Hand-over from the customer visit.

The buyer moulds and assembles parts for small appliances and wants a product of its own to fill those lines: a robot vacuum cleaner that also mops. It is for flats with pets, hard floors and short carpet. They plan 50,000 a year at a factory cost of 50 euros or less.

**Size and duty**
- It must run under furniture with 90 mm of clearance and pass between chair legs 380 mm apart, measured over everything that sticks out.
- Mass: 2.5 kg at most, empty.
- One charge gives 90 minutes at full suction. Their service packs are 14.4 V.
- It holds 200 ml of dust and 170 ml of water.
- The fan gives at least 1,800 Pa. Travel speed is at least 0.25 m/s.
- It crosses 15 mm thresholds and climbs 15 degree ramps.

**Behaviour**
- It must not drive off stairs, and must stop when lifted.
- Where it stands still, it must not go on wetting the floor.
- Someone will lean a hand on top, 100 N. Neither the top nor the start control may break.
- Owners clear hair from whatever turns without tools.

**Dock (exists, stays as it is)**
- Two sprung pins with 3 mm tips, 77 mm apart, 47.5 mm behind the robot's front edge. They touch it 9 mm above the floor.
- The robot may stop 7 mm sideways or 4 mm fore and aft of true.
- The dock supplies 19 V, 0.6 A, and sends a 38 kHz infrared beacon.

**Standards:** IEC 60335-2-2 for the appliance, IEC 62133-2 for the cells.

**Shop:** a tool room, presses for plastics and rubber, die casting, turning, stamping, wire work, painting, welding and board assembly, with the usual suppliers of motors, cells, sensors, fasteners and textiles.

# The design

## What the home asks of the drive

At the mass limit, with 3 N of water and dust, the robot weighs 27.5 N. A 15° ramp then takes 27.5 × sin 15° = 7.1 N, or 0.125 N m on each of two 70 mm wheels. A 15 mm threshold needs a raked nose and wheels that can drop. A hand on top adds 100 N.

## Fitting under 90 mm and between chair legs

The body is 310 mm across and 81 mm high. The caster leads, battery and fan sit in the middle, the roller lies almost on the wheel axis, and a box fills the rear.

| Choice | Taken | Alternative, and why it loses |
|---|---|---|
| Finding its way | Gyroscope and wheel encoders | A laser turret needs some 15 mm above the roof: 96 mm, over the limit. It also strains the 50 euro aim. |
| Wheel drive | Motor ahead of the wheel, gears along the swing arm | A motor in line with the wheel ends 58 mm from the centre before any gearing. The roller chamber reaches 76 mm. |
| Emptying | One box for dust and water, pulled out at the rear | A bin lifted from above needs a large hole in the plate that carries the hand. |
| Wetting | Two wicks from a closed tank | A pump adds a motor, a hose and a wet coupling, against the cost aim. |

## Wheels that stay down on a threshold

Each wheel has a brushed 370 motor. Four stages of 12 to 33 teeth give 57:1. With 4 mN m and 72 % efficiency, the wheel gets 0.16 N m against the 0.125 needed; the current limit allows 0.45. At 80 rpm the robot does 0.29 m/s.

The last mesh is the hard one. At 0.45 N m its teeth carry 0.45 / 0.0099 = 45 N. With a form factor of 0.3, a 5.1 mm face sees 45 / (5.1 × 0.6 × 0.3) = 49 MPa, under acetal's yield of about 65; tooth life is to be tested. The 2.3 mm face of the earlier stages would see 109 MPa, too much for acetal.

The 4 mm steel axle runs in a 10 mm long sintered bush that ends 5 mm from the wheel's middle. Even hand and whole robot on one wheel, 128 N, bend it at only 128 × 5 / 6.3 = 102 MPa; even soft low-carbon steel yields only at about 180.

The gear case is the swing arm: 54 mm long, swinging 22°, which drops the wheel 20.5 mm. Its spring pulls about 7.4 N on a 29 mm lever, so it presses the wheel down with 4 N. That is less than the roughly 6 N that the lighter wheel carries (an estimate, to be weighed). The arm therefore rests on its stop while driving, and the roller keeps its height.

Hair that slips past a wheel winds on the hub's boss, within 13 mm of the hub's inner face. A closed face would keep fingers from it, so this one is open between four arms, from 7 to 26 mm off the axle. A fingertip 16 mm wide and 13 mm thick goes in, 11.5 mm or more from the axle. With the robot on its back and the wheel sprung out, the roller guard beside it ends 10.5 mm from the axle's height, so the finger passes over it.

Under 128 N the rim between two arms bends as an arch of a quarter turn: 0.074 × 128 × 29.7 = 281 N mm. On 11.8 mm³ that is 24 MPa, and thrust adds 4; ABS yields at about 40.

The nose rises at about 30° to the bumper strip, 18 mm above the floor. The caster's dome carries the slope on down.

## Getting pet hair to the mouth

The mouth is 146 mm wide, under half the body. Two side brushes of 76 mm radius sweep 340 mm and throw dirt inward. Geared motors turn them at 160 rpm.

The roller carries tufts and soft blades and, as drawn, reaches 0.5 mm below floor level. A 385 motor above the chamber drives it 8:1: 9 mN m × 8 × 0.85 = 0.06 N m, or 3 N at the tips. Its housing is screwed fast, which is simple, but the roller can't follow hollows; pick-up on hard floors and short carpet is to be tested.

A snapped guard holds the roller in. Guard, roller and side brushes come out by hand.

## Dust and water in one drawer

Air passes the roller chamber, a 56 × 12 mm throat, the bin, mesh and pleated filter, then a duct to a bought 2,000 Pa blower. It leaves by slots in the side wall. Two foam frames, 4 mm thick, seal the box to the robot and are squeezed by about 1.2 mm. A rib under the top shell guides the box.

The tank is closed at the top. Water leaves by the wicks only as air enters through a 1 mm hole that lies on the pad. A soaked pad shuts that hole.

## Feeling furniture, stairs and hands

The bumper moves 4 mm. Two sprung levers signal after 1.2 mm. At 0.29 m/s the rest passes in 10 ms, so the bumper will reach its stops; how they bear repeated knocks is to be tested.

Three drop sensors look down at the front and front flanks. The front one is 42 mm ahead of the trailing caster's contact, which gives 0.14 s to react; just after reversing, with the caster still swung forward, it is 24 mm and 0.08 s. A cam on each arm works a switch in the last 5 mm of wheel drop.

Two pillars carry the hand's load past the start switch to posts in the chassis: 100 N on one of them, 18 mm² at its foot, is 5.6 MPa, against ABS's 40. The button's own legs land on the board 0.1 mm after the click.

## One pack, one board

Full suction is taken as 2.2 A, so 90 minutes needs 3.3 Ah. Four 18650 cells in series give 3.4 Ah at 14.4 V. The dock's 0.6 A refills them in about six hours.

One board over the front half carries the charger, motor drivers, gyroscope and radio. Most leads run from its edges, with slack at the swing arms. The main switch drops out if the controller hangs. There are no air hoses; the duct is moulded.

## Fifty thousand sets a year

This volume pays for moulds throughout. Walls are mostly 1.6 to 2 mm, with 0.55° of draft on most drawn faces.

| Pieces | Material | Process |
|---|---|---|
| Chassis, shell, bumper, housings, covers, gear cases, box, guard, pad holder | ABS | Injection moulded |
| Top panel, button, bumper and drop windows | PC | Injection moulded |
| Most gears, caster holder, levers, bearing cap | Acetal | Injection moulded |
| Wheel pinions, idler gear, caster roller | PA6 | Injection moulded |
| Roller core; its blades | PC-ABS; TPE | Moulded; overmoulded |
| Tyres; side brush hubs | TPE; TPU | Injection moulded |
| Fan mount, lid seal, fill plug | Silicone | Moulded |
| Wheel axles, caster stem | Steel C10C | Cold headed, zinc plated |
| Charging plates | Brass C260, nickel plated | Stamped |
| Springs; skid wire | Spring or stainless steel; stainless steel | Coiled; bent |
| Seals, scraper, flap, pad | Foam, EPDM, PET, fabric | Die cut |

Motors, blower, pack, sensors, filter, bushes, pins and screws are bought.

## Build and service

The chassis takes plates, drop and wall sensors and caster first, then side motors and roller module. Wheel housings, arms, covers and springs follow, then fan, duct, levers, board and bumper. Battery, roller, guard, brushes and box go in next. The top shell closes it with six screws from below; panel and mop follow.

The battery has its own hatch with two screws. Its leads are long enough to plug in through the empty bay.

## Check against the brief

| Target | Verdict |
|---|---|
| 90 mm clearance | Met: 81 mm |
| 380 mm gap | Met: 340 mm over the side brushes |
| 2.5 kg | Met: 2.2 kg |
| 90 minutes, 14.4 V | To be tested: 93 minutes at 2.2 A, but 73 at 2.8 A, with every drive at its rating; if full suction draws over 2.27 A, the pack needs larger cells |
| 200 ml dust, 170 ml water | Met to the brim: about 235 and 200 ml; 55 ml of the dust room lies beside the filter, and how well it fills is to be tested |
| 1,800 Pa at the fan | Met by rating: 2,000 Pa |
| 0.25 m/s | Met: 0.29 m/s |
| 15 mm threshold | The bumper strip, 18 mm up, clears it; the climb is to be tested |
| 15° ramp | Rated torque met without the pad. If the wet pad drags with 3 N, each wheel needs 0.18 N m, over the 0.16 rating but within the 0.45 limit; motor heat and grip are to be tested, and a motor that overheats must give way to a stronger one |
| Stairs | To be tested going forward, missed when backing off the dock; nothing looks down at the rear, so it may reverse only over floor just crossed. Set on the dock by hand, it backs out over floor it never crossed, so each rear flank needs a drop sensor; its place beside the mop holder is to be worked out and tested |
| Stop when lifted | To be tested: a switch on each wheel, acting through the controller |
| No wetting at rest | Missed; software cannot shut the water off. As a standing pad dries, the air hole opens again; a valve, open only while driving, must shut that hole. Its cost, and whether the wicks then stop, are to be found out |
| 100 N on top | Pillars relieve the start switch; under a push on the button itself, its legs' 0.1 mm must be checked against moulding and switch tolerances; the shell's sag elsewhere is to be tested |
| Hair cleared without tools | Met for roller and side brushes; the caster's roller snaps out, by hand to be tested; at the drive wheels, whose covers are screwed on, a finger reaches the hair through the open hubs, with the robot on its back and the wheels sprung out; how well it pulls the hair off, and whether the hubs carry 128 N, are to be tested |
| Dock | Pins met: plates 20 × 14 mm at 77 mm pitch, where stopping error and tips need 2 × 7 + 3 = 17 by 2 × 4 + 3 = 11 mm; beacon reception to be tested |
| IEC standards | To be tested |
| 50 euros | Not costed; gyroscope, wicks and brushed drive motors serve it, but parts, labour and tooling must be priced before release |
| 50,000 a year | Served by moulding, stamping and heading, the last from a fastener supplier, as the shop has none; press and assembly hours are to be worked out |

One more point stays open: the mop holder has to come off by hand for carpets and, until the water valve is in, for charging. Whether owners can be asked to do so on mixed floors is a question for the buyer.

The rear drop sensors and the water valve are not yet in the model that follows, and its release waits for both.

design.py (build123d, millimetres) builds the pieces and their assembly, and ends with product, the parts list, where each made piece names the folder of its shop programs. Its other words: bodies: what moves as one, the first standing still; joins: how the copies of a body hold; joints: a tree, each at 0 in the pose drawn; stops: copies that meet at the end of a range; couples: gears, screws, belts and cables; followers: pushed along until they touch; rolls: how it runs on the floor; springs: their two ends; cables: drawn only; order: each copy with the way it comes from, and how far; show: about six seconds of the product at work; along: threaded on before the wire is fixed; limbs: a latch, tab or flap that bends as part of its piece; carries: the load of its use; yearly: how many are made in a year; spec: the ratings, loads, sizes and flows of such a product; drives: what moves each axis. Part 1 of 4:

FILE: design.py
"""Xplorer Smart LX40 robot vacuum and mop. The nose points to -y; left is -x, as seen from below."""
import functools
from math import acos, asin, atan, cos, degrees, hypot, pi, radians, sin, sqrt, tan

from build123d import *


# Mouldings, and bosses for thread-forming screws ST2.6, ST2.2 and ST2.9
WALL, THIN, DRAFT, SEAM = 2, 1.6, 0.55, 0.2
BLEND, THIN_BLEND, RIB_BLEND = WALL / 2, THIN / 2, WALL / 4  # radii of inside corners
SHUT_OFF = 4  # the lean of faces on which a mould's steel shuts on steel
SCREW, PILOT, CLEAR, SINK, BOSS = 2.6, 2.15, 2.9, 5.4, 5.2
SMALL, SMALL_PILOT, SMALL_CLEAR, SMALL_SINK, SMALL_BOSS = 2.2, 1.8, 2.5, 4.7, 4.6
LARGE, LARGE_PILOT, LARGE_CLEAR, LARGE_BOSS = 2.9, 2.4, 3.2, 6.2
M2_5, M3 = 2.5, 3
HEADS = {SMALL: (4.2, 1.8), SCREW: (4.9, 2.1), LARGE: (5.5, 2.4), M2_5: (5, 2.1), M3: (5.6, 2.4)}
SUNK_HEAD, SUNK_BELOW = (3.8, 1.1), 0.1  # ISO 7050 ST2.2

# Body; angles run from the nose toward +x
BUMPER_R, BODY_R, HEIGHT = 155, 151.5, 81
BELLY, FLOOR, LEDGE, RIM = 10, 12, 20, 74  # heights above the floor
NOSE_FLAT_R, TAIL_FLAT_R, LEDGE_R, NOSE_R, FLANK_R = 120, 130, 137, 146.5, 144
FACET = ((114.5, -35), (129, -4))
SHOULDER, SHOULDER_RAKE = (136.5, -3.5), 25
TALL_WALL = 2.5
NOSE_WALL_R, NOSE_WALL_TOP, NOSE_WALL_ANGLE = 138.3, 33, (5.9, 64)
TOWERS, TOWER_D, TOWER_TOP = [(59, -107), (142, 13.5), (103, 97)], 7, 58
VENT_ANGLES, VENT_W, VENT_SILL = range(104, 126, 3), 3.5, 52
FLOOR_RIBS, RIB_H = [(-6.7, -5.3, -83, 1), (60.3, 61.7, -83, 1), (-6, 61, -70.7, -69.3), (-13, 66, 0.3, 1.7)], 8
LABEL = (-9, 53, -57, -16)
PANEL_R, PANEL_T, SHELL_UNDER, SHELL_RIB_R = 141, 2, 76.2, 118
GATE_POCKET = (8, 0.8)  # in the shell, under the stub of the panel's sprue
BUTTON_AT, BUTTON_D, BUTTON_GAP = (0, -72), 18, 0.5
# Two pillars carry a load on the top past the start switch, and the button's legs land on the board just after the click
PILLARS, PILLAR_D, BUTTON_STOP = [(0, BUTTON_AT[1] + s * 15) for s in (-1, 1)], 5.6, 0.35

# Bumper
STRIP_R, STRIP_UNDER, STRIP_TOP, BUMPER_TOP, BUMPER_TRAVEL = 142, 18.1, 19.7, 73.6, 4  # heights and travel
BUMPER_END, BUMPER_RAKE, BUMPER_WALL = -3, 21, 3
STRIP_SCREW_R, STRIP_SCREW_ANGLES, RIDER_ANGLES = 150, (15, 46.5, 82.5), (9, 38, 56)
VISOR_W, VISOR_Z = 150, (54, 69)
LEVER_AT, LEVER_Z, LEVER_T, LEVER_TIP_Y, LEVER_TIP_R = (24, -134), 38, 6, -132, 4
LEVER_SPRING_X, LEVER_SEAT_Y, FLAG_X, FORK_Y, FORK_SCREW, FORK_Z = 46, -117.3, 68, -119.5, (68, -110.5), 34
FLAG_GAP, FLAG_SHIFT = 1.2, 0.6  # the flag cuts the beam after 1.2 of the bumper's travel
# A closed eye at each end lies round a post; its V centres the bumper, and turns a knock on the flank into travel aft
EYE_AT, EYE_POST, EYE_BAR, EYE_Z, EYE_RAMP, BUMPER_FLOAT = (140.5, -15), 5, 2.2, (26.1, 29.1), 40, 3
NOSE_SENSOR_Z, NOSE_SENSOR_R, NOSE_SENSOR_EYES, NOSE_SENSOR_SCREWS = 57, (134, 141), (-22, 0, 22), [(-11, -122), (11, -122)]

# Drop sensors (angle, radius) and charging plates
DROP_SENSORS = [(0, 138.5), (70.5, 139.5), (-70.5, 139.5)]
DROP_L, DROP_W, DROP_MOUTH, DROP_GLASS, DROP_ROOF, DROP_NOTCH_R = 26, 9, 18.3, 19.5, 24.4, 149.5
DROP_CLIP, DROP_BARB, DROP_CATCH = (1.2, 3), (0.55, 2), 6.65  # the windows' clips: section, barb and height
DROP_BOARD, DROP_LAMP_X, DROP_LAMP_D = (21, 6), 5, 4
DROP_PLUG_WAY = (-4.5, 4.5, -1.7, 3.7)  # passes a JST PHR-3 plug of 7.8 x 4.5
WALL_SENSOR_PEGS, WALL_SENSOR_SCREW = [(-6.5, -3.4), (6.5, -3.4)], (-8, 7.6)
PLATE_AT, PLATE_L, PLATE_W, PLATE_T, PLATE_LEG, PLATE_FOLD = (38.5, -107.5), 20, 14, 0.4, 4, 3
PLATE_FRAME, PLATE_SEAT, GROOVE = (25, 19), 9.4, (0.8, 0.4)  # height of the seat and depth of the seams

# Caster
CASTER_Y, CASTER_TRAIL, CASTER_D, CASTER_W, CASTER_PIN = -105, 9, 22, 19, 2.5
WELL_D, WELL_ROOF, HOLDER_D, STEM_D, STEM_L, STEM_HEAD, STEM_TOP = 44, 34, 41.5, 4, 19, (7, 1.6), 44.2
WELL_BLEND, DOME = 1.4, ((5, 6), (13, 9.6), 14.5)  # the holder's dome carries the nose's slope on down to the roller
CLIP_DEEP, CLIP_BARB, JAW_T, JAW_SLIT, JAW_ROOT = 2.3, 0.22, 0.9, 1, 2.6  # the axle's clips; the jaws' root lies above the axle

# Battery
HATCH, HATCH_CORNER, HATCH_SEAT = (-62, -14, -84, 0), 4.5, 15
HATCH_SCREWS, HATCH_TABS, NOTCH_AT, NOTCH_R = [(-53.3, -78.7), (-22.7, -78.7)], (-50, -26), (-40.3, -85.2), 9.5
PACK, PACK_AT, PACK_ROOF = (37, 69, 37), (-38.5, -38.5, 14.8), 52  # four 18650 cells
# The pack is plugged into the board through its empty bay, and its leads fold into the well as it goes in
PLUG_AT, PLUG_WELL = (-41.5, -79.5), (-49, -27, -83.6, -72)

# Side brushes
BRUSH_AT, BRUSH_R, BRUSH_ARM, BRUSH_HUB, TUFT_ROOT, TUFT_TIP = (94, -64.5), 76, 31, 17.5, 3, (6.5, 2.4)
BRUSH_CAP_Z, BRUSH_Z, BRUSH_DROOP, BRUSH_TOP, PEG = 7.8, 13, 15, 22.4, 5  # the arms aim 7 below the floor
DISH_R, DISH_FLAT_R, DISH_TOP, DISH_BLEND = 34, 14, 23.5, 1.5
GEARMOTOR_EAR_R, GEARMOTOR_EAR_Z, GEARMOTOR_TURN = 23, 31, 55

# Wheels and swing arms
WHEEL_X, TYRE_D, TYRE_W, RIM_D, TREAD_BLOCKS, TREAD_DEPTH, RIM_KEYS = 102, 70, 16, 61, 18, 1.7, 6
HUB_ARM_W, HUB_OPENING = 5, (7, 26)  # between the hub's four arms a finger reaches the hair on the axle
PIVOT_Y, PIVOT_Z, CASE_X, SWING = -20, 30, 110.6, 22
MODULE, PINION_TEETH, WHEEL_TEETH, SHIFT, BACKLASH = 0.6, 12, 33, 0.3, 0.06
GEAR_WIDTHS, GEAR_GAP, GEAR_Z, GEAR_PIN, GEAR_PIN_L, PIN_FEET = (2.3, 2.3, 2.3, 5.1), 0.2, 1.9, 2, 14, (0.2, 0.9, 3.2)
PINION_Z, PINION_W, SHAFT_FLAT = 1.65, 3.3, 0.4
STAGE = MODULE * (PINION_TEETH + WHEEL_TEETH) / 2
ARM = 4 * STAGE
ARM_RISE = degrees(asin((TYRE_D / 2 - PIVOT_Z) / ARM))
AXLE_Y, AXLE_Z = PIVOT_Y + ARM * cos(radians(ARM_RISE)), TYRE_D / 2
CASE_RADII, CASE_T, CASE_DEPTH = (13, 12.4, 12.4, 12.4, 14), 1.5, 14.9
CASE_SCREWS = [(20.3, 11.6), (40.5, -13.3), (64, 10.2)]
SLEEVE_D, SLEEVE_L, TRUNNION_D, HORN, HORN_W, HORN_T = 28, 10.6, 6, 29, 8, 3
AXLE_D, AXLE_L, AXLE_HEX, AXLE_HEAD = 4, 28.5, 6, 2
AXLE_END_D, AXLE_KNURL = 3.6, 6.5  # the knurl rises to 3.85, and so passes gear and bush
WHEEL_MOTOR_D, WHEEL_MOTOR_L, WHEEL_MOTOR_PITCH, WHEEL_MOTOR_BOSS = 24.4, 30.8, 17, 6.4  # 370 motor face with two M3
WHEEL_WELL = [(92.2, -4), (131.2, -4), (131.2, 51.5), (112.5, 51.5), (112.5, 72), (92.2, 72)]
COVER = [(67.3, -37.6), (126.6, -37.6), (130, -29.4), (138, -31.8), (140, -26), (137.5, -20), (131, -17.6), (131, -4), (92.2, -4), (92.2, 3.4), (67.3, 3.4)]
COVER_SCREWS = [(73.3, -31.8, 14.5), (73.3, -2.7, 14.5), (135.8, -26.8, 24)]  # x, y, top of the boss
COVER_GATE = (84, -2, 27)  # the top of a fin that takes the gate, so that the cover's edges stay clean in their seam
HOOD_SEAT, HOOD_ROOF, HOOD_R = 26, 50, 37.8
HOOD = [(100, -39.6), (129.6, -39.6), (129.6, -11), (133, -8), (133, 53.4), (100, 53.4)]
HOOD_SCREWS, ANCHOR_Y, ANCHOR_Z = [(118, -43.6), (137.2, 32), (119, 57.5)], 46, 58
# A cam on the gear case presses the lift switch in the last 5 mm of the wheel's drop
CAM_R, CAM_D, CAM_ANGLE, LIFT_PRESS, LIFT_TRAVEL = 14.6, 5.4, 30, 1, 1.5
LIFT_BODY, LIFT_FREE = (5.8, 12.8, 6.5), 3.4
CAM_HANGING = radians(CAM_ANGLE - ARM_RISE + SWING)
LIFT_SWITCH_AT = (118, round(PIVOT_Y - CAM_R * cos(CAM_HANGING), 1), round(PIVOT_Z + CAM_R * sin(CAM_HANGING) + CAM_D / 2 - LIFT_PRESS, 1))
LIFT_CLAMP = (LIFT_SWITCH_AT[0] - 5.4, LIFT_SWITCH_AT[1], LIFT_SWITCH_AT[2] + LIFT_FREE + LIFT_BODY[2])
HORN_X = CASE_X + CASE_DEPTH + CASE_T - HORN_T / 2

# Roller and guard
ROLLER_X, ROLLER_Y, ROLLER_Z, ROLLER_R, CORE_L, CORE_D, CORE_END_D, CORE_BORE = 3, 38, 18, 19.5, 138, 16, 14, 6.5
CORE_SOCKET, BED_R, BED_W, TUFT_FOOT_R = (10.5, 3.2), 9.3, 5, 4.6  # each tuft stands in a blind hole two diameters deep
PEG_PLAY, PEG_LAND, PEG_TAPER = 0.3, 2.6, 8  # the drive peg tilts 7 degrees in its socket
JOURNAL_D, JOURNAL_BEAD, JOURNAL_SLIT, CAP_BORE, CAP_BORE_L, END_COLLAR = 4, 4.5, 1.2, 4.2, 4, 4  # the cap clicks over the split journal's bead
JOURNAL_NECK = END_COLLAR + CAP_BORE_L + 0.6
BLADE_R, FIN_R, FIN_T, BAR_OFFSET, BAR_W = 15.5, 10, 1.4, 24.5, 2.4
TUFT_D, TUFT_PITCH, TUFTS_A_SIDE, TUFT_ANGLES, CORE_MARKS = 2.4, 4.4, 15, (-37, 42), (10, 45.5)
GUARD, MOUTH, GUARD_UNDER = (-77, 86, 10.7, 73.2), (-70, 76, 16.8, 53.6), 4
GUARD_TABS, LATCH_OFFSET, SCRAPER_Y, SCRAPER = (-60, 35), 45.5, 55.5, (144, 6, 1.5)
CHAMBER_R, CHAMBER_X, CHAMBER_WALL = 19.8, (-70.3, 76.3), 1.8
ROLLER_TEETH = (14, 56, 16, 32)  # motor, idler wheel, idler pinion, output
IDLER_Z = ROLLER_Z + MODULE * sum(ROLLER_TEETH[2:]) / 2
ROLLER_MOTOR_Z = IDLER_Z + MODULE * sum(ROLLER_TEETH[:2]) / 2
ROLLER_MOTOR_D, ROLLER_MOTOR_L, ROLLER_MOTOR_PITCH = 27.7, 38, 16  # 385 motor face with two M2.5
TRAY_RADII, TRAY_FLOOR, TRAY_RIM, ROLLER_GEAR_X = (12.3, 19.8, 15), -71.8, -85.8, -77.9
TRAY_SCREWS = [(ROLLER_Y + s * 16.6, 51) for s in (-1, 1)]
HOUSING_SCREWS, HOUSING_FOOT, HOUSING_EAR_Z = [(-8, 6.5), (61, 6.5)], (-83.3, 10), 17
BULGE_R, THROAT, MOUTH_Y = 14.3, (-25, 31, 23, 35), 75.9

# Fan, duct and board
FAN_AT, FAN_R, FAN_Z, FAN_H, FAN_MOTOR_D, FAN_EYE, MOUNT_D, MOUNT_SEAT = (26, -28), 30, 34, 20, 30, 26, 36, 31
DUCT_W, DUCT_UNDER, DUCT_TOP, DUCT_END, DUCT_SCREWS = 36, 56.2, 69, 76.2, [(0.5, 6.5), (51.5, 6.5)]
PORT = (FAN_AT[0] - DUCT_W / 2, FAN_AT[0] + DUCT_W / 2, DUCT_UNDER + THIN, DUCT_TOP)
BOARD = [(-72, -99), (72, -99), (72, -14), (49, -14), (49, -51), (3, -51), (3, -10), (-72, -10)]
BOARD_Z, BOARD_T, BOARD_HOLE = 59, 1.6, SMALL_CLEAR
BOARD_SCREWS = [(-52, -62, PACK_ROOF), (-52, -18, PACK_ROOF), (12, -90, WELL_ROOF), (58, -60, BELLY)]  # x, y, foot of the post
BOARD_RESTS = [(61, -18, BELLY), (0, -70, BELLY), (*PILLARS[0], WELL_ROOF), (*PILLARS[1], BELLY)]
SWITCH_H, SWITCH_STEM, SWITCH_TRAVEL = 7.3, (2.4, 2.8), 0.25

# Box, holder and pad
BAY_X, BULKHEAD_Y, BOX_X, BOX_FRONT, BOX_UNDER, BOX_FLOOR, BOX_TOP = 92, 74.2, 91, 78.5, 12.2, 14.2, 69  # heights
RAIL_X, RAIL_Y = 88, 87
# A rib under the top shell guides the box down its middle, so that its sides stay clear of the bay
GUIDE_W, GUIDE_Y, GUIDE_Z, GUIDE_FUNNEL = 2, (79, 141), 72.3, (4, 6)
BIN, BASKET_X, BASKET_Z, BASKET_TOP, BASKET_KEY = (-60, 60, 80.6, 129), (-20, 48), 46, 66.5, (122, 3)
SEAL_W, SEAL_T, FLANGE, DOCKING_SEAL_T, PORT_SEAL_T = 3, 3, 4, 4, 2  # soft foam, squeezed by a third
# The lid's skirt has a groove for a silicone lip, and two snap legs that catch under tongues of the deck
LID_X, LID_T, LID_PLAY, LID_SKIRT, LID_GROOVE, LID_LIP = 58.2, 1.8, 0.3, (3.6, 68.5), (2.4, 69.4), (0.6, 0.25)
LID_LEG, LID_CATCH_Z, LID_BARB, FINGER_WELL, FINGER_WELL_Z = (1.3, 8), 59.5, 0.5, (-78.8, -63.5, 95, 117), 63
LATCH_Y, LATCH_W, LATCH_Z, LATCH_TRAVEL, LATCH_POST_Y = (140, 147.5, 150.5), 19.4, 47, 3, 144
LATCH_HOOK, LATCH_RAMP, LATCH_PLAY = (-6, 6, 142, 148.7), 28, 0.1
# The tank is shut at the top. Water leaves by the wicks only as air comes in by a hole that lies on the pad, so a soaked pad, or none, stops it
FILL_AT, FILL_D, WICKS, WICK_D, WICK_L, WICK_Z = (75, 106), 10, [(-72, 112), (72, 112)], 4, 16, 2.5
NOZZLE_D, NOZZLE_Z, AIR_AT, AIR_NOZZLE_D, AIR_HOLE = 6.4, 4, (-72, 122), 5, 1
HOOK_X, HOOK_Y, TAIL_HOOK_Y, HOOK_W, HOOK_T = 85.8, 101, 148.2, 10, 1.3
SKID_X, SKID_Y, SKID_Z, SKID_WIRE, SKID_D, SKID_BEND, SKID_LEG = 74, 77.4, 11.6, 1.5, 1.6, 1.6, 7
PAD_X, PAD_FRONT, PAD_R, BINDING_W, HOLDER_TAB = 113.5, 86, 153, 2, (92.7, 110.5, 72.3)
# The holder squeezes the 4 thick pad to 3, with up to the 5.5 N that the wheels' springs leave to it; it is drawn free, into both holder and floor
PAD_T, PAD_Z, HOLDER_UNDER, HOLDER_T = 4, -0.4, 3, 1.6
TAPES, TAPE = [(-71, 97), (0, 97), (71, 97), (0, 134)], (68, 16, 0.5)  # let into the holder's face

# Coil springs: wire, outside, active coils, free length
# The arm's spring is wound just open, without initial tension; its lengths leave out the hooks round horn and post
ARM_SPRING, LEVER_SPRING, LATCH_SPRING = (0.8, 8, 40, 34), (0.45, 5, 8, 18), (0.5, 6.5, 16, 44)

SIDE, FRONT = Plane.YZ, Plane.XZ
SIDES = (-1, 1)
LEAN = tan(radians(DRAFT))


# ---------------------------------------------------------------- sketches and features

def polar(r, angle):
    return r * sin(radians(angle)), -r * cos(radians(angle))


def paired(points):
    return [(s * x, y) for x, y, *_ in points for s in SIDES]


def rect(x0, x1, y0, y1, r=0):
    with BuildSketch() as s, Locations(((x0 + x1) / 2, (y0 + y1) / 2)):
        RectangleRounded(abs(x1 - x0), abs(y1 - y0), r) if r else Rectangle(abs(x1 - x0), abs(y1 - y0))
    return s.sketch


def block(w, h, *places, r=0):
    with BuildSketch() as s, Locations(*(places or [(0, 0)])):
        RectangleRounded(w, h, r) if r else Rectangle(w, h)
    return s.sketch


def disc(d, *places):
    with BuildSketch() as s, Locations(*(places or [(0, 0)])):
        Circle(d / 2)
    return s.sketch


def poly(*points):
    """A closed outline; a point with a third number is the middle of an arc."""
    ring = [*points, points[0]]
    edges = [Edge.make_three_point_arc(a, b[:2], c) if len(b) == 3 else Edge.make_line(a, b) for a, b, c in zip(ring, ring[1:], [*ring[2:], None]) if len(a) == 2]
    with BuildSketch() as s:
        add(Face(Wire(edges)))
    return s.sketch


def sector(r0, r1, a0, a1):
    mid = (a0 + a1) / 2
    return poly(polar(r1, a0), (*polar(r1, mid), 0), polar(r1, a1), polar(r0, a1), (*polar(r0, mid), 0), polar(r0, a0))


def grown(sketch, by):
    with BuildSketch() as s:
        add([Face(f.outer_wire().offset_2d(by, kind=Kind.INTERSECTION)) for f in sketch.faces()])
    return s.sketch


def rounded_out(sketch, by):
    """All that a disc of radius by sweeps over the sketch."""
    with BuildSketch() as s:
        add([Face(f.outer_wire().offset_2d(by)) for f in sketch.faces()])
    return s.sketch


def both(sketch):
    """The sketch and its twin on the other side."""
    with BuildSketch() as s:
        add(sketch)
        mirror(about=Plane.YZ)
    return s.sketch


def softened(sketch, r):
    with BuildSketch() as s:
        add(sketch)
        fillet(s.vertices(), r)
    return s.sketch


def prism(sketch, z0, z1, draft=DRAFT, on=Plane.XY):
    """The sketch drawn from z0 to z1; its sides lean in by the draft."""
    way, solids = (1 if z1 > z0 else -1), []
    for face in sketch.faces():
        solid = extrude(Pos(0, 0, z0) * face, abs(z1 - z0), dir=(0, 0, way), mode=Mode.PRIVATE).solid()
        if draft:
            sides = [f for f in solid.faces() if abs(f.normal_at().Z) < 0.5]
            solid = solid.draft(sides, Plane((0, 0, z0), z_dir=(0, 0, way)), draft)
        solids.append(on.location * solid)
    return solids


def pad(sketch, z0, z1, draft=DRAFT, on=Plane.XY):
    add(prism(sketch, z0, z1, draft, on))


def pocket(sketch, z0, z1, draft=DRAFT, on=Plane.XY):
    add(prism(sketch, z0, z1, draft, on), mode=Mode.SUBTRACT)


def sharp_edges(part, where=lambda at: True, sides=SIDES):
    """The outside (1) and inside (-1) corners of a part, of which the middle lies where it is asked for."""
    normals, found = {}, []
    for face in part.faces():
        for edge in face.edges():
            if edge.length > 0.01 and where(edge @ 0.5):
                normal = face.normal_at(edge @ 0.5)
                if edge in normals and any(side * normal.cross(normals[edge]).dot(edge % 0.5) > 0.6 for side in sides):
                    found.append(edge)
                normals[edge] = normal
    return found


def inside_edges(part, where=lambda at: True):
    return sharp_edges(part, where, [-1])


def level(*heights):
    return lambda at: any(abs(at.Z - z) < 0.01 for z in heights)


def rounded(solid, end, other, r):
    """An upright solid with its end at one level rounded, and its upright corners a little more."""
    if corners := sharp_edges(solid, lambda at: not level(end, other)(at)):
        solid = solid.fillet(r + 0.5, corners)
    return solid.fillet(r, sharp_edges(solid, level(end)))


def basin(sketch, z0, z1, r, draft=DRAFT):
    """The sketch drawn from z0 to a rounded end at z1."""
    return [rounded(solid, z1, z0, r) for solid in prism(sketch, z0, z1, draft)]


def rooted(sketch, z0, z1, r):
    """Walls that stand on the level z0, with their inside corners and their foot rounded; the foot reaches 1 into what carries it."""
    with BuildPart() as p:
        pad(sketch, z0, z1)
        if corners := inside_edges(p.part):
            fillet(corners, r + 0.5)
        pad(rounded_out(sketch, r + 0.3), z0, z0 - 1, 0)
        fillet(inside_edges(p.part), r)
    return p.part


def turned(*profile):
    """The solid that an (r, z) outline sweeps about z."""
    return revolve(Plane.XZ * poly(*profile), Axis.Z, mode=Mode.PRIVATE)


def handed(part, side, about=Plane.YZ):
    with BuildPart() as p:
        add(part if side > 0 else mirror(part, about, mode=Mode.PRIVATE))
    return p.part


def teeth(count, shift=0):
    """An involute spur gear of 20 degrees with a tooth on +x."""
    pitch_r, angle = MODULE * count / 2, radians(20)
    base, tip, root = pitch_r * cos(angle), pitch_r + MODULE * (0.95 + shift), pitch_r - MODULE * (1.25 - shift)
    involute = lambda a: tan(a) - a
    thickness = MODULE * (pi / 2 + 2 * shift * tan(angle)) - BACKLASH
    half = lambda r: thickness / (2 * pitch_r) + involute(angle) - involute(acos(min(base / r, 1)))
    at = lambda r, a: (r * cos(a), r * sin(a))
    foot = base if base > root + 0.1 else root
    mid, points = (foot + tip) / 2, []
    for k in range(count):
        a = 2 * pi * k / count
        flank = lambda s: [at(root, a + s * half(root))] * (foot > root) + [at(foot, a + s * half(foot)), (*at(mid, a + s * half(mid)), 0), at(tip, a + s * half(tip))]
        points += flank(-1) + flank(1)[::-1]
    return poly(*points)


def hexagon(across):
    with BuildSketch() as s:
        RegularPolygon(across / 2, 6, major_radius=False)
    return s.sketch


def drop_places():
    """Each drop sensor's frame: x along the rim, -y outward."""
    return [Rot(0, 0, a) * Pos(0, -r) for a, r in DROP_SENSORS]


def at_drops(sketch):
    with BuildSketch() as s, Locations(*drop_places()):
        add(sketch)
    return s.sketch


def gearmotor_screws(side):
    a = radians(GEARMOTOR_TURN)
    return [(side * (BRUSH_AT[0] + k * GEARMOTOR_EAR_R * cos(a)), BRUSH_AT[1] + k * GEARMOTOR_EAR_R * sin(a)) for k in SIDES]


def at_drop(k, u, v, z):
    return tuple((drop_places()[k] * Pos(u, v, z)).position)


STRIP_SCREWS = paired([polar(STRIP_SCREW_R, a) for a in STRIP_SCREW_ANGLES])


# ---------------------------------------------------------------- the skin

def tail_zone(back=0, reach=200):
    """The plan of the body behind the bumper's ends."""
    x, y = SHOULDER[0], SHOULDER[1] + back
    far = y + (reach - x) * tan(radians(SHOULDER_RAKE))
    return poly((-x, y), (x, y), (reach, far), (reach, reach), (-reach, reach), (-reach, far))


@functools.cache
def belly(lift=0):
    """All that lies above the underside, raised by lift: flat, chamfered at the rim, dished at the brushes."""
    low, high, far, top = BELLY + lift, LEDGE + lift, 195, 110
    bowl = lambda r0, r1: turned((0, low), (r0, low), (r1, high), (far, high), (far, top), (0, top))
    (x0, y0), (x1, y1) = FACET
    facet = poly((x0 - (x1 - x0) / 2, y0 - (y1 - y0) / 2), (x1 + (x1 - x0) / 2, y1 + (y1 - y0) / 2), (60, 12), (60, -50))
    slope = degrees(acos((LEDGE - BELLY) / hypot(LEDGE_R - NOSE_FLAT_R, LEDGE - BELLY)))
    centre = (DISH_R**2 + BELLY**2 - DISH_FLAT_R**2 - DISH_TOP**2) / (2 * (BELLY - DISH_TOP))
    radius = hypot(DISH_R, BELLY - centre)
    on_dish = lambda r: (r, centre + lift + sqrt(radius**2 - r**2))
    brim = on_dish(DISH_R - DISH_BLEND)
    lip = (DISH_R + 2 * DISH_BLEND, low - (brim[1] - low) / 2)
    dish = turned((0, lip[1]), lip, brim, (*on_dish(25), 0), on_dish(DISH_FLAT_R), (0, DISH_TOP + lift))
    with BuildPart() as p:
        add(prism(both(facet), low, high + 1, -slope))
        add(bowl(TAIL_FLAT_R, LEDGE_R), mode=Mode.INTERSECT)
        add(Rot(0, 0, 90) * bowl(NOSE_FLAT_R, LEDGE_R))
        add((Rot(0, 0, -90) * bowl(TAIL_FLAT_R, BODY_R)) & prism(tail_zone(lift), high + 2, low - 2, 2)[0])
        add([Pos(x, y) * Rot(0, 0, 90) * dish for x, y in paired([BRUSH_AT])], mode=Mode.SUBTRACT)
    return p.part


def hatch_outline(gap=0):
    x0, x1, y0, y1 = HATCH
    return grown(poly((x0 + 1.5, y0), (x1 - HATCH_CORNER, y0), (x1, y0 + HATCH_CORNER), (x1, y1), (x0, y1), (x0, y0 + 1.5)), gap or 0.01)


def wheel_opening():
    return grown(poly(*COVER), SEAM) + poly(*WHEEL_WELL)


def cover_lugs():
    """Outline and underside of the lugs that take the wheel covers' screws."""
    corner = lambda x, y: rect(x - 7, x + 3.3, y - 3.3 - 3.5 * (y < PIVOT_Y), y + 3.3 + 3.5 * (y > PIVOT_Y))
    ear = grown(poly(*COVER), 1) & rect(131.4, 150, -40, -10)
    return [(both(corner(x, y) if z < LEDGE else ear), z) for x, y, z in COVER_SCREWS]


def tab_windows():
    return prism(block(9, 4.4, *[(x, HATCH[3] + 1.6) for x in HATCH_TABS]), FLOOR, HATCH_SEAT + WALL + BLEND, -SHUT_OFF)


def finger_notch(grow=0):
    depth = 4.5
    radius = (NOTCH_R**2 + depth**2) / (2 * depth)
    return Pos(*NOTCH_AT, BELLY + depth - radius) * Solid.make_sphere(radius + grow)


# ---------------------------------------------------------------- chassis and covers

@functools.cache
def make_chassis():
    part_z, inside = LEDGE + 1, BELLY + 1
    plan = disc(2 * FLANK_R) + (disc(2 * NOSE_R) & rect(-200, 200, -200, -10)) + (disc(2 * BODY_R - WALL) & tail_zone(1))
    notches = lambda grow: disc(24 + 2 * grow, *paired([polar(STRIP_SCREW_R + 2.8, a) for a in STRIP_SCREW_ANGLES]))
    plan -= notches(0)
    plan += disc(EYE_POST + 0.6, *paired([EYE_AT]))
    flanks = both(disc(2 * BODY_R) & tail_zone(0.3) & (rect(141, 200, -10, 200) + rect(120, 200, 10, 200) + rect(BAY_X - 1, 200, BULKHEAD_Y, 200)))
    foot = TALL_WALL + (part_z - BELLY) * LEAN
    flank_rooms = both(disc(2 * (BODY_R - foot)) & tail_zone(foot + 0.5) & rect(BAY_X + foot, 200, -10, 200))
    towers, plates, caster = paired(TOWERS), paired([PLATE_AT]), (0, CASTER_Y)
    pack = block(PACK[0] + 1.2, PACK[1] + 1.6, PACK_AT[:2])
    lever_x, spring_z = LEVER_SPRING_X, LEVER_Z + LEVER_T / 2
    cradle = rect(lever_x - 4.6, lever_x + 4.6, LEVER_SEAT_Y - 4, LEVER_SEAT_Y + WALL)
    # x, y, top, depth of the pilot hole
    posts = [(x, y, HOOD_SEAT, 7) for x, y in paired(HOOD_SCREWS)] + [(x, y, GEARMOTOR_EAR_Z, 7) for s in SIDES for x, y in gearmotor_screws(s)]
    posts += [(x, y, HOUSING_EAR_Z + 2, 7.5) for x, y in HOUSING_SCREWS] + [(x, y, FORK_Z, 16) for x, y in paired([FORK_SCREW])]
    posts += [(x, y, DUCT_UNDER, 24) for x, y in DUCT_SCREWS]
    sensor_post = (*at_drop(1, *WALL_SENSOR_SCREW, HOOD_SEAT), 6)
    middle, toe = NOSE_WALL_R + WALL / 2, WALL / 2 + BLEND
    nose_foot = turned((middle, part_z), (middle + toe, part_z), (middle + toe, LEDGE + WALL), (middle, LEDGE + WALL + toe))
    floor_top = belly(WALL).shell()
    on_floor = lambda at: FLOOR - 0.01 < at.Z < HOOD_SEAT and floor_top.distance_to(at) < 0.01
    with BuildPart() as p:
        # Outer walls and floor
        pad(flanks, part_z, RIM)
        pad(flanks, part_z, inside, 0)
        pocket(flank_rooms, BELLY, RIM + 1, -DRAFT)
        fillet(inside_edges(p.part, lambda at: at.Z > HOOD_SEAT), BLEND + 0.5)
        add(prism(plan, BELLY - 1, DISH_TOP + 5, 0)[0] - belly(WALL))
        fillet(inside_edges(p.part, lambda at: on_floor(at) and abs(at.X) > BAY_X + WALL and hypot(at.X, at.Y) < BODY_R - WALL and at.Y > WALL), BLEND)
        # Collars of the wheel wells
        pad(both(grown(wheel_opening(), WALL)), BELLY, HOOD_SEAT)
        fillet(inside_edges(p.part, lambda at: on_floor(at) and abs(at.X) < WHEEL_WELL[1][0] + 3 and 0 < at.Y < WHEEL_WELL[-1][1]), BLEND)
        # Caster well, towers, and the nose wall, whose foot is chamfered toward the bumper
        pad(both(sector(NOSE_WALL_R, NOSE_WALL_R + WALL, *NOSE_WALL_ANGLE)), part_z, NOSE_WALL_TOP)
        pad(disc(WELL_D + 2 * WALL, caster), inside, WELL_ROOF + WALL)
        pad(disc(TOWER_D + 3.6, *towers), inside, TOWER_TOP)
        fillet(inside_edges(p.part, lambda at: on_floor(at) and (at.Y > RAIL_Y or at.Y < BRUSH_AT[1] + DISH_FLAT_R / 2 and hypot(at.X, at.Y) < middle + 0.5)), BLEND)
        add([nose_foot & s for s in prism(both(sector(LEDGE_R - 1, BODY_R, *NOSE_WALL_ANGLE)) - notches(SEAM), LEDGE, HOOD_SEAT, 0)])
        add(rooted(disc(8.5, caster), WELL_ROOF + WALL, STEM_TOP - SEAM, BLEND))
        # The bulkhead of the box's bay
        pad(rect(-BAY_X - 1, BAY_X + 1, BULKHEAD_Y, BOX_FRONT), inside, RIM - 1)
        pad(both(rect(BAY_X - 2.2, BAY_X + TALL_WALL + 0.3, BULKHEAD_Y - 1, BULKHEAD_Y + 1)), inside, HOOD_SEAT)
        # Battery well, the fan's ring and the floor ribs
        add(rooted(hatch_outline(SEAM + WALL), FLOOR, HATCH_SEAT + WALL, BLEND))
        pad(rect(HATCH[0] - 4, HATCH[0], COVER[0][1] - 1.8, 1.8), inside, HATCH_SEAT + WALL)
        add(rooted(grown(pack, WALL) + grown(rect(*PLUG_WELL), WALL), HATCH_SEAT + WALL, PACK_ROOF + WALL, BLEND) & prism(hatch_outline(WALL), HATCH_SEAT, RIM, 0)[0])
        add(finger_notch(WALL) & prism(disc(40, NOTCH_AT), inside, RIM, 0)[0])
        add(rooted(disc(MOUNT_D + 2 * WALL, FAN_AT) - disc(MOUNT_D - 0.4, FAN_AT), FLOOR, MOUNT_SEAT, BLEND))
        add(rooted(Sketch() + [rect(*rib) for rib in FLOOR_RIBS], FLOOR, FLOOR + RIB_H, RIB_BLEND))
        collar_x = COVER[0][0] - SEAM - WALL
        fillet(inside_edges(p.part, lambda at: abs(abs(at.X) - collar_x) < 0.3 and level(FLOOR if at.X > 0 else HATCH_SEAT + WALL)(at)), BLEND)
        fillet(inside_edges(p.part, lambda at: on_floor(at) and hypot(abs(at.X) - TOWERS[1][0], at.Y - TOWERS[1][1]) < TOWER_D - 1), RIB_BLEND)
        # Posts
        add([s for x, y, top, _ in (*posts, sensor_post) for s in prism(disc(BOSS - 0.4, (x, y)), top, inside, -DRAFT)])
        add([s for x, y, foot in BOARD_SCREWS + BOARD_RESTS for s in prism(disc(BOSS - 0.4, (x, y)), BOARD_Z, foot + 1, -DRAFT)])
        pad(disc(BOSS - 0.4, *NOSE_SENSOR_SCREWS), NOSE_SENSOR_Z, WELL_ROOF + 1, -DRAFT)
        pad(disc(EYE_POST - 0.1, *paired([EYE_AT])), EYE_Z[1] + 2, part_z, -DRAFT)
        pad(disc(BOSS, *HATCH_SCREWS) + block(BOSS, 4, *[(x, y + 2) for x, y in HATCH_SCREWS]), HATCH_SEAT + 1, HATCH_SEAT + 8)
        pad(disc(9, HOUSING_FOOT) + block(9, 5.4, (HOUSING_FOOT[0], HOUSING_FOOT[1] - 2.7)), inside, HOUSING_EAR_Z)
        pad(disc(7, *paired([LEVER_AT])), LEDGE, LEVER_Z - SEAM)
        pad(disc(5, *paired([LEVER_AT])), LEVER_Z - 1, LEVER_Z + LEVER_T + SEAM)
        pad(both(cradle), inside, spring_z + 4)
        fillet([e for e in inside_edges(p.part, level(FLOOR, WELL_ROOF + WALL, PACK_ROOF + WALL)) if e.is_closed], RIB_BLEND)
        add(belly(), mode=Mode.INTERSECT)
        # What hangs under the belly
        frame = at_drops(block(DROP_L + 2 * THIN, DROP_W + 2 * THIN, r=3))
        pad(frame, part_z, HOOD_SEAT)
        pad(frame, part_z, DROP_MOUTH, 0)
        add([drop_places()[1] * s for s in prism(disc(2, *WALL_SENSOR_PEGS), HOOD_SEAT - 1, HOOD_SEAT + 3, 0)])
        pad(block(*PLATE_FRAME, *plates, r=2), FLOOR + 0.4, PLATE_SEAT + 1.5, 0)
        pad(block(*PLATE_FRAME, *plates, r=2), PLATE_SEAT + 1.5, PLATE_SEAT, 45)
        pad(block(*PLATE_FRAME, *plates, r=2), FLOOR + 0.4, HATCH_SEAT + 1)
        pad(both(rect(RAIL_X, BAY_X + TALL_WALL - 0.2, RAIL_Y, 200)) & disc(2 * BODY_R - 1), part_z, BELLY)
        pad(disc(2 * BULGE_R, (ROLLER_Y, ROLLER_Z)) & rect(0, 100, 0, inside), -WHEEL_WELL[0][0], GUARD[0], 0, SIDE)
        # Openings
        pocket(both(wheel_opening()), BELLY - 0.5, HOOD_SEAT + 0.5)
        pocket(grown(rect(*GUARD), SEAM), 0, FLOOR + 1, 0)
        pocket(disc(2 * (BULGE_R - THIN), (ROLLER_Y, ROLLER_Z)) & rect(0, 100, 0, ROLLER_Z), -BAY_X + 2.2, GUARD[0] + 1, 0, SIDE)
        add(rounded(prism(rect(-BAY_X, BAY_X, BULKHEAD_Y + 2.3, 200), FLOOR, RIM + 1, -DRAFT)[0], FLOOR, RIM + 1, THIN_BLEND), mode=Mode.SUBTRACT)
        pocket(rect(-BAY_X, BAY_X, BOX_FRONT - SEAM, RAIL_Y) + rect(-RAIL_X, RAIL_X, RAIL_Y, 200) + rect(-SKID_X - 1.5, SKID_X + 1.5, SKID_Y - 0.9, 80), BELLY - 1, FLOOR + BLEND, 0)
        # The flanges of the throat and the duct rest in the bulkhead's two steps
        pocket(rect(THROAT[0] - FLANGE - 1, THROAT[1] + FLANGE + 1, BULKHEAD_Y - 1, BOX_FRONT), RIM + 1, THROAT[2] - FLANGE)
        pocket(rect(THROAT[1], PORT[1] + FLANGE + 1, BULKHEAD_Y - 1, BOX_FRONT), RIM + 1, PORT[2] - FLANGE)
        pocket(block(VENT_W, 8, *[Rot(0, 0, a) * Pos(0, 1 - BODY_R) for a in VENT_ANGLES]), RIM + 1, VENT_SILL)
        pocket(hatch_outline(SEAM), BELLY - 1, HATCH_SEAT)
        fillet(inside_edges(p.part, lambda at: level(HATCH_SEAT)(at) and HATCH[0] - 1 < at.X < HATCH[1] + 1), BLEND)
        add(basin(pack, HATCH_SEAT - WALL, PACK_ROOF, BLEND), mode=Mode.SUBTRACT)
        pocket(rect(*PLUG_WELL, BLEND), HATCH_SEAT - WALL, PACK_ROOF + 3)
        add(tab_windows(), mode=Mode.SUBTRACT)
        pocket(block(17.4, 3.4, (NOTCH_AT[0], HATCH[2] + 0.3)), BELLY - 1, FLOOR + SEAM, 0)
        add(finger_notch(), mode=Mode.SUBTRACT)
        add(basin(disc(WELL_D, caster), BELLY - 1, WELL_ROOF, BLEND), mode=Mode.SUBTRACT)
        on_well = lambda point: abs(hypot(point.X, point.Y - CASTER_Y) - WELL_D / 2) < 0.2 and point.Z < LEDGE
        fillet([e for e in p.edges() if all(on_well(e @ t) for t in (0, 0.5, 1))], WELL_BLEND)
        pad(disc(8.5, caster), WELL_ROOF + 1, WELL_ROOF - 0.8, 0)
        pocket(disc(STEM_D + 0.42, caster), WELL_ROOF - 1, STEM_TOP)
        pocket(disc(TOWER_D, *towers), BELLY - 1, TOWER_TOP - WALL)
        pocket(disc(LARGE_CLEAR, *towers), TOWER_TOP - 3, TOWER_TOP + 1, 0)
        pocket(disc(6.6, HOUSING_FOOT), BELLY - 1, HOUSING_EAR_Z - WALL)
        pocket(disc(CLEAR, HOUSING_FOOT), BELLY, HOUSING_EAR_Z + 1, 0)
        pocket(at_drops(block(DROP_L, DROP_W, r=1.5)), DROP_MOUTH - 2, DROP_GLASS + 3, 0)
        pocket(at_drops(block(DROP_L - 1.6, DROP_W - 1.6, r=1)), DROP_GLASS, DROP_ROOF, 0)
        pocket(at_drops(block(2, DROP_CLIP[1] + 0.6, *paired([(DROP_L / 2 - 1, 0)]))), DROP_GLASS + 3, HOOD_SEAT + 1)
        pocket(at_drops(rect(*DROP_PLUG_WAY, 0.5)), DROP_GLASS, HOOD_SEAT + 1, 0)
        add(basin(block(PLATE_L + 1.6, PLATE_W, *plates), HATCH_SEAT + 2, PLATE_SEAT + WALL, RIB_BLEND), mode=Mode.SUBTRACT)
        seam = block(PLATE_FRAME[0] + GROOVE[0], PLATE_FRAME[1] + GROOVE[0], *plates, r=2) - block(PLATE_FRAME[0] - GROOVE[0], PLATE_FRAME[1] - GROOVE[0], *plates, r=1.2)
        pocket(seam, BELLY - 1, BELLY + GROOVE[1], 0)
        pocket(block(1.4, PLATE_LEG + 1, *[(x + s * (PLATE_L / 2 - 0.3), y) for x, y in plates for s in SIDES]), BELLY - 2, FLOOR, 0)
        pocket(both(rect(lever_x - 2.8, lever_x + 2.8, LEVER_SEAT_Y - 5, LEVER_SEAT_Y, RIB_BLEND)), spring_z + 5, HATCH_SEAT + 2)
        pad(both(rect(lever_x - 0.8, lever_x + 0.8, LEVER_SEAT_Y - 3.5, LEVER_SEAT_Y + 1)), HATCH_SEAT + 1, spring_z - LEVER_SPRING[1] / 2 - 0.1)
        brushes = paired([BRUSH_AT])
        pocket(disc(10, *brushes), DISH_TOP - 1, DISH_TOP + 3, 0)
        pocket(disc(2 * DISH_FLAT_R - 1, *brushes) - disc(2 * DISH_FLAT_R - 3.5, *brushes), DISH_TOP - 1, DISH_TOP + 0.6, 0)
        x0, x1, y0, y1 = LABEL
        pocket(poly((x0, y0), (x1 - 3, y0), (x1, y0 + 3), (x1, y1), (x0, y1)), BELLY - 1, BELLY + 0.3, 0)
        # Lugs for the wheel covers' screws
        add([s for lug, z in cover_lugs() for s in prism(lug, z, z + WALL, 0)])
        add([s for x, y, z in COVER_SCREWS for s in prism(disc(BOSS - 0.2, *paired([(x, y)])), z + 1, z + 8)])
        # Pilot holes
        holes = [(x, y, top + 1, top - depth) for x, y, top, depth in posts]
        holes += [(x, y, HATCH_SEAT - 1, HATCH_SEAT + 7) for x, y in HATCH_SCREWS]
        holes += [(s * x, y, z - 1, z + 7) for x, y, z in COVER_SCREWS for s in SIDES]
        holes += [(x, y, LEVER_Z + LEVER_T + 1, LEDGE + 3) for x, y in paired([LEVER_AT])]
        small = [(x, y, BOARD_Z + 1, max(foot + 1.2, BOARD_Z - 12)) for x, y, foot in BOARD_SCREWS] + [(*sensor_post[:2], HOOD_SEAT + 1, HOOD_SEAT - sensor_post[3])]
        small += [(x, y, NOSE_SENSOR_Z + 1, NOSE_SENSOR_Z - 12) for x, y in NOSE_SENSOR_SCREWS]
        add([s for d, group in ((PILOT, holes), (SMALL_PILOT, small)) for x, y, z0, z1 in group for s in prism(disc(d, (x, y)), z0, z1)], mode=Mode.SUBTRACT)
    return p.part


def make_battery_hatch():
    y0, y1 = HATCH[2:]
    with BuildPart() as p:
        pad(hatch_outline() + block(17, 3, (NOTCH_AT[0], y0 + 0.3)), BELLY - 1, HATCH_SEAT - SEAM, 0)
        add(belly(WALL), mode=Mode.SUBTRACT)
        add(belly(), mode=Mode.INTERSECT)
        pad(block(1.2, 58, *[(PACK_AT[0] + k * 12, PACK_AT[1]) for k in (-1, 0, 1)]), FLOOR - 1, PACK_AT[2])
        pad(disc(8, *HATCH_SCREWS), FLOOR - 1, HATCH_SEAT)
        pad(block(8, 7, *[(x, y1 - 0.5) for x in HATCH_TABS]), FLOOR, FLOOR + THIN, 0)
        pocket(disc(6, *HATCH_SCREWS), BELLY - 1, HATCH_SEAT - WALL)
        pocket(disc(CLEAR, *HATCH_SCREWS), BELLY, HATCH_SEAT + 1, 0)
    return p.part


@functools.cache
def make_wheel_cover(side=1):
    sleeve_x = CASE_X - SLEEVE_L + 0.3
    with BuildPart() as p:
        pad(poly(*COVER), BELLY - 1, HOOD_SEAT, 0)
        add(belly(WALL), mode=Mode.SUBTRACT)
        add([s for x, y, z in COVER_SCREWS for s in prism(disc(7.6, (x, y)) & grown(poly(*COVER), -0.1), z, z - 7, -DRAFT)])
        # Lower halves of the swing arm's two cradles
        pad(rect(sleeve_x, sleeve_x + WALL, PIVOT_Y - 12, PIVOT_Y + 12), BELLY + 1, PIVOT_Z - 8)
        pocket(disc(SLEEVE_D, (PIVOT_Y, PIVOT_Z)), sleeve_x - 1, sleeve_x + 3, 0, SIDE)
        pad(rect(127.7, 130.4, PIVOT_Y - 2.8, PIVOT_Y + 2.8), BELLY + 1, PIVOT_Z - TRUNNION_D / 2 - 0.15)
        pad(rect(127.9, 133.4, PIVOT_Y - 8.4, PIVOT_Y - 2), LEDGE + 1.6, BELLY + 1, -DRAFT)
        pad(rect(128, 129.6, PIVOT_Y, COVER[7][1] - 3), LEDGE + 3, BELLY + 1, -DRAFT)
        pad(block(4, 1.4, COVER_GATE[:2]), COVER_GATE[2], BELLY + 1, -DRAFT)
        add(belly(), mode=Mode.INTERSECT)
        add([s for x, y, z in COVER_SCREWS for s in prism(disc(SINK, (x, y)), z - 8, z - WALL)], mode=Mode.SUBTRACT)
        pocket(disc(CLEAR, *[s[:2] for s in COVER_SCREWS]), BELLY, HOOD_SEAT, 0)
    return handed(p.part, side)


def arch(r, foot, y=AXLE_Y, z=AXLE_Z, lean=2 * DRAFT):
    flare = (z - foot) * tan(radians(lean))
    return poly((y - r - flare, foot), (y + r + flare, foot), (y + r, z), (y, z + r, 0), (y - r, z))


def cradles():
    """The notches of the wheel housing in which the swing arm's sleeve and trunnion turn."""
    sleeve, trunnion = (arch(d / 2 + 0.12, HOOD_SEAT - 1, PIVOT_Y, PIVOT_Z, SHUT_OFF) for d in (SLEEVE_D - 0.25, TRUNNION_D))
    notches = prism(sleeve, HOOD[0][0] - 3, HOOD[0][0] + 3, 0, SIDE) + prism(trunnion, HOOD[1][0] - 3, HOOD[1][0] + 3, 0, SIDE)
    return [notch & prism(grown(poly(*HOOD), THIN), HOOD_SEAT - 1, HOOD_ROOF, SHUT_OFF)[0] for notch in notches]


@functools.cache
def make_wheel_housing(side=1):
    wall, (x0, x1) = 1.8, (WHEEL_WELL[0][0], WHEEL_WELL[3][0])
    hang = radians(SWING - ARM_RISE)
    slot_end = PIVOT_Y + HORN_W / 2 / cos(hang) + (HOOD_ROOF + wall - PIVOT_Z) * tan(hang)

    def tower(grow, foot):
        solid = prism(arch(HOOD_R + grow, foot), 80, 125, 0, SIDE)[0] & prism(rect(x0 - grow, x1 + grow, -20, 90), foot, RIM + 5)[0]
        return solid.fillet((wall + 2 * grow) / 2, sharp_edges(solid, lambda at: at.Z > foot + 1))

    with BuildPart() as p:
        add(basin(poly(*HOOD), HOOD_SEAT, HOOD_ROOF + wall, wall))
        add(tower(wall, HOOD_SEAT))
        fillet(inside_edges(p.part), wall / 2)
        ears = disc(7.4, *HOOD_SCREWS) + block(7.4, 5, (HOOD_SCREWS[0][0], HOOD_SCREWS[0][1] + 2.5), (HOOD_SCREWS[2][0], HOOD_SCREWS[2][1] - 2.5)) + block(5, 7.4, (HOOD_SCREWS[1][0] - 2.5, HOOD_SCREWS[1][1]))
        pad(ears, HOOD_SEAT, HOOD_SEAT + WALL, 0)
        pad(disc(BOSS - 0.4, (HORN_X, ANCHOR_Y)), HOOD_ROOF + 1, ANCHOR_Z)
        add(basin(grown(poly(*HOOD), -wall), HOOD_SEAT - 1, HOOD_ROOF, wall / 2), mode=Mode.SUBTRACT)
        add(tower(0, HOOD_SEAT - 1), mode=Mode.SUBTRACT)
        # Upper halves of the cradles, the two stops, and the seat of the lift switch
        add(cradles(), mode=Mode.SUBTRACT)
        pad(rect(x1 + 2.5, HORN_X + 2, AXLE_Y - 1.5, AXLE_Y + 1.5), HOOD_ROOF + 1, AXLE_Z + CASE_RADII[-1], 0)
        pocket(rect(HORN_X - 1.9, HORN_X + 1.9, PIVOT_Y - 8.5, slot_end), HOOD_ROOF - 1, HOOD_ROOF + 3, 0)
        (x, y, tip), (w, l, _), clamp = LIFT_SWITCH_AT, LIFT_BODY, LIFT_CLAMP[:2]
        seat = tip + LIFT_FREE
        pad(rect(x - w / 2 - 1.4, x + w / 2 + 1.4, HOOD[0][1] + 1, y + l / 2 + 1.4) + disc(BOSS, clamp), HOOD_ROOF + 1, seat - 1.2)
        pad(disc(BOSS, clamp), HOOD_ROOF + 1, LIFT_CLAMP[2], 0)
        pocket(block(w + 0.35, l + 0.35, (x, y)), HOOD_ROOF + 3, seat)
        pocket(block(3.6, 2.2, (x, y)), seat + 1, tip, 0)
        pocket(disc(PILOT, clamp), LIFT_CLAMP[2] + 1, seat - 0.3)
        pocket(disc(CLEAR, *HOOD_SCREWS), HOOD_SEAT - 1, HOOD_SEAT + 3, 0)
        pocket(disc(PILOT, (HORN_X, ANCHOR_Y)), ANCHOR_Z + 1, HOOD_ROOF + 1)
    return handed(p.part, side)

def make_top_shell():
    seat, towers, edge = HEIGHT - PANEL_T, paired(TOWERS), BODY_R - (RIM - LEDGE) * LEAN
    with BuildPart() as p:
        add(turned((0, SHELL_UNDER), (PANEL_R, SHELL_UNDER), (PANEL_R + 2.5, HEIGHT - 2.8), (edge - 3.2, HEIGHT - 2.8), (edge - 2.35, HEIGHT - 3.15, 0), (edge - 2, HEIGHT - 4),
                   (edge - 1.9, RIM), (edge, RIM), (edge - 0.1, HEIGHT - 4), (edge - 1.25, HEIGHT - 1.2, 0), (edge - 4, HEIGHT), (PANEL_R + SEAM, HEIGHT), (PANEL_R + SEAM, seat), (0, seat)))
        pad(disc(LARGE_BOSS, *towers), seat - 0.5, TOWER_TOP)
        grid = [(k + 0.5) * 36 for k in range(-3, 3)]
        field = lambda inset: disc(2 * (SHELL_RIB_R - inset)) & block(2 * (RAIL_X - inset), 2 * BODY_R)
        ribs = field(0) - field(THIN) + block(THIN, 2 * BODY_R, *[(x, 0) for x in grid]) + block(2 * BODY_R, THIN, *[(0, y) for y in grid])
        pad(ribs & field(0), SHELL_UNDER + 0.5, SHELL_UNDER - WALL, 0)
        pad(disc(PILLAR_D, *PILLARS), SHELL_UNDER + 0.5, BOARD_Z + BOARD_T)
        (y0, y1), half = GUIDE_Y, GUIDE_W / 2
        pad(poly((-half, y0), (half, y0), (half, y1 - 2), (half / 2, y1), (-half / 2, y1), (-half, y1 - 2)), GUIDE_Z, SHELL_UNDER + 0.5, -DRAFT)
        pocket(disc(LARGE_PILOT, *towers, *PILLARS), TOWER_TOP - 1, SHELL_UNDER)
        pocket(disc(BUTTON_D + 2 * BUTTON_GAP, BUTTON_AT), SHELL_UNDER - 1, HEIGHT, 0)
        pocket(disc(GATE_POCKET[0]), HEIGHT, seat - GATE_POCKET[1], 0)
    return p.part


def make_top_panel():
    with BuildPart() as p:
        pad(disc(2 * PANEL_R) - disc(BUTTON_D + 2 * BUTTON_GAP, BUTTON_AT), 0, PANEL_T, 0)
    return p.part


def make_button():
    (square, deep), r = SWITCH_STEM, BUTTON_D / 2
    foot, flange = BOARD_Z + BOARD_T + SWITCH_H - deep, SHELL_UNDER - BUTTON_GAP
    with BuildPart() as p:
        add(turned((0, foot), (2.6, foot), (2.8, HEIGHT - 2), (r - 1.6, HEIGHT - 2), (r - 1.5, flange - THIN), (r + 2, flange - THIN), (r + 2, flange),
                   (r, flange), (r - 0.05, HEIGHT - 0.5), (r - 0.5, HEIGHT), (0, HEIGHT)))
        pad(block(1.3, 3.5, *paired([(r - 0.6, 0)])), flange - 0.5, BOARD_Z + BOARD_T + BUTTON_STOP)
        pocket(block(square - 0.02, square - 0.02), foot, foot + deep, 0)
    return p.part


# ---------------------------------------------------------------- bumper

def bumper_zone():
    back = 30 * tan(radians(BUMPER_RAKE))
    return poly((-170, -170), (170, -170), (170, BUMPER_END + back / 2), (BUMPER_R - 15, BUMPER_END - back / 2), (15 - BUMPER_R, BUMPER_END - back / 2), (-170, BUMPER_END + back / 2))


def bumper_inside(z):
    return BUMPER_R - BUMPER_WALL + (z - STRIP_TOP) * LEAN


def bumper_outside(z):
    return BUMPER_R - (z - STRIP_TOP) * LEAN


def visor_opening(gap=0):
    return grown(rect(-VISOR_W / 2, VISOR_W / 2, *VISOR_Z, 4), gap or 0.01)


def wall_sensor_opening():
    return block(18, 8, (polar(BUMPER_R, DROP_SENSORS[1][0])[1], HOOD_SEAT + 6), r=2)


def eye_outline(grow):
    """The places that the middle of the post can take in the bumper's right eye, grown."""
    side, ramp, aft = BUMPER_FLOAT, BUMPER_FLOAT * tan(radians(EYE_RAMP)), BUMPER_TRAVEL + SEAM
    return Pos(*EYE_AT) * rounded_out(poly((0, 0), (-side, -ramp), (-side, -aft), (side, -aft), (side, -ramp)), grow)


def eye_plates():
    reach, (x, y) = EYE_POST / 2 + EYE_BAR, EYE_AT
    return both(eye_outline(reach) + (rect(x, BUMPER_R, y - BUMPER_TRAVEL - SEAM - reach, y + reach - 0.5) & disc(2 * BUMPER_R - BUMPER_WALL)))


def make_bumper():
    spokes = lambda angles, r: [Rot(0, 0, s * a) * Pos(0, -r) for a in angles for s in SIDES]
    with BuildPart() as p:
        pad((disc(2 * BUMPER_R) - disc(2 * bumper_inside(STRIP_TOP))) & bumper_zone(), STRIP_TOP, BUMPER_TOP)
        pad(disc(SMALL_BOSS, *STRIP_SCREWS) + block(3, 3, *spokes(STRIP_SCREW_ANGLES, STRIP_SCREW_R + 2)), STRIP_TOP, STRIP_TOP + 8)
        # Riders that slide on the chassis' ledge; the two at the nose stop on its wall
        pad(block(8, 9, *spokes(RIDER_ANGLES, NOSE_WALL_R + WALL + BUMPER_TRAVEL + 4.5)), LEDGE + WALL + 0.1, LEDGE + WALL + 3, 0)
        chamfer([e for e in p.edges() if level(LEDGE + WALL + 0.1)(e.center()) and hypot(e.center().X, e.center().Y) < NOSE_WALL_R + WALL + BUMPER_TRAVEL + 1], BLEND)
        pad(eye_plates(), *EYE_Z, 0)
        pocket(both(eye_outline(EYE_POST / 2)), EYE_Z[0], EYE_Z[1] + 1, 0)
        pocket(disc(SMALL_PILOT, *STRIP_SCREWS), STRIP_TOP - 1, STRIP_TOP + 6.8)
        pocket(visor_opening(), 120, 160, 0, FRONT)
        pocket(wall_sensor_opening(), 135, 160, 0, SIDE)
    return p.part


def make_visor():
    z0, z1 = VISOR_Z[0] - 3, VISOR_Z[1] + 3
    ring = lambda inner, outer: turned((inner(z0), z0), (outer(z0), z0), (outer(z1), z1), (inner(z1), z1))
    with BuildPart() as p:
        add(ring(lambda z: bumper_inside(z) - 1.2, bumper_inside) & prism(visor_opening(2.5), 110, 160, 0, FRONT)[0])
        add(ring(lambda z: bumper_inside(z) - 0.6, bumper_outside) & prism(visor_opening(-0.15), 110, 160, 0, FRONT)[0])
    return p.part


def make_bumper_strip():
    outer, notch = BUMPER_R - 0.8, 7.2
    with BuildPart() as p:
        add(turned((STRIP_R, STRIP_UNDER), (outer - 2, STRIP_UNDER), (outer, STRIP_TOP - 0.8), (outer, STRIP_TOP), (STRIP_R, STRIP_TOP)))
        add(prism(bumper_zone(), 0, RIM, 0), mode=Mode.INTERSECT)
        for a, _ in DROP_SENSORS:
            wide = notch + 1 * bool(a)
            pocket(poly(polar(STRIP_R - 1, a - wide - 1.4), polar(DROP_NOTCH_R - 2.5, a - wide), polar(DROP_NOTCH_R, a - wide + 1.6), (*polar(DROP_NOTCH_R, a), 0),
                        polar(DROP_NOTCH_R, a + wide - 1.6), polar(DROP_NOTCH_R - 2.5, a + wide), polar(STRIP_R - 1, a + wide + 1.4), polar(STRIP_R - 9, a)), 0, RIM, 0)
        pocket(both(rect(139, FLANK_R - 0.5, -26, 0)), 0, RIM, 0)
        seat = STRIP_UNDER + SUNK_BELOW + SUNK_HEAD[1] + SMALL / 2
        sink = turned((0, 0), (SMALL_SINK / 2, 0), (SMALL_SINK / 2, seat - SMALL_SINK / 2), (SMALL_CLEAR / 2, seat - SMALL_CLEAR / 2), (SMALL_CLEAR / 2, RIM), (0, RIM))
        add([Pos(x, y) * sink for x, y in STRIP_SCREWS], mode=Mode.SUBTRACT)
    return p.part


LEVER_TIP = (sqrt((bumper_inside(LEVER_Z + LEVER_T / 2) - LEVER_TIP_R) ** 2 - LEVER_TIP_Y**2) - LEVER_AT[0], LEVER_TIP_Y - LEVER_AT[1])


def make_bumper_lever():
    """The same either way up, so that one piece serves both sides."""
    spring_x, flag_x, half = LEVER_SPRING_X - LEVER_AT[0], FLAG_X + FLAG_SHIFT - LEVER_AT[0], LEVER_T / 2
    outline = disc(9) + rect(0, LEVER_TIP[0] - 2, 0, 3) + disc(2 * LEVER_TIP_R, LEVER_TIP) + rect(flag_x - 0.7, flag_x + 0.7, 2, FORK_Y - FLAG_GAP - LEVER_AT[1])
    with BuildPart() as p:
        pad(outline - disc(5.3) - disc(4, LEVER_TIP), 0, half)
        pad(outline - disc(5.3) - disc(4, LEVER_TIP), 0, -half)
        pad(disc(3.6, (spring_x, 0)), -2, -6, 3, FRONT)
    return p.part
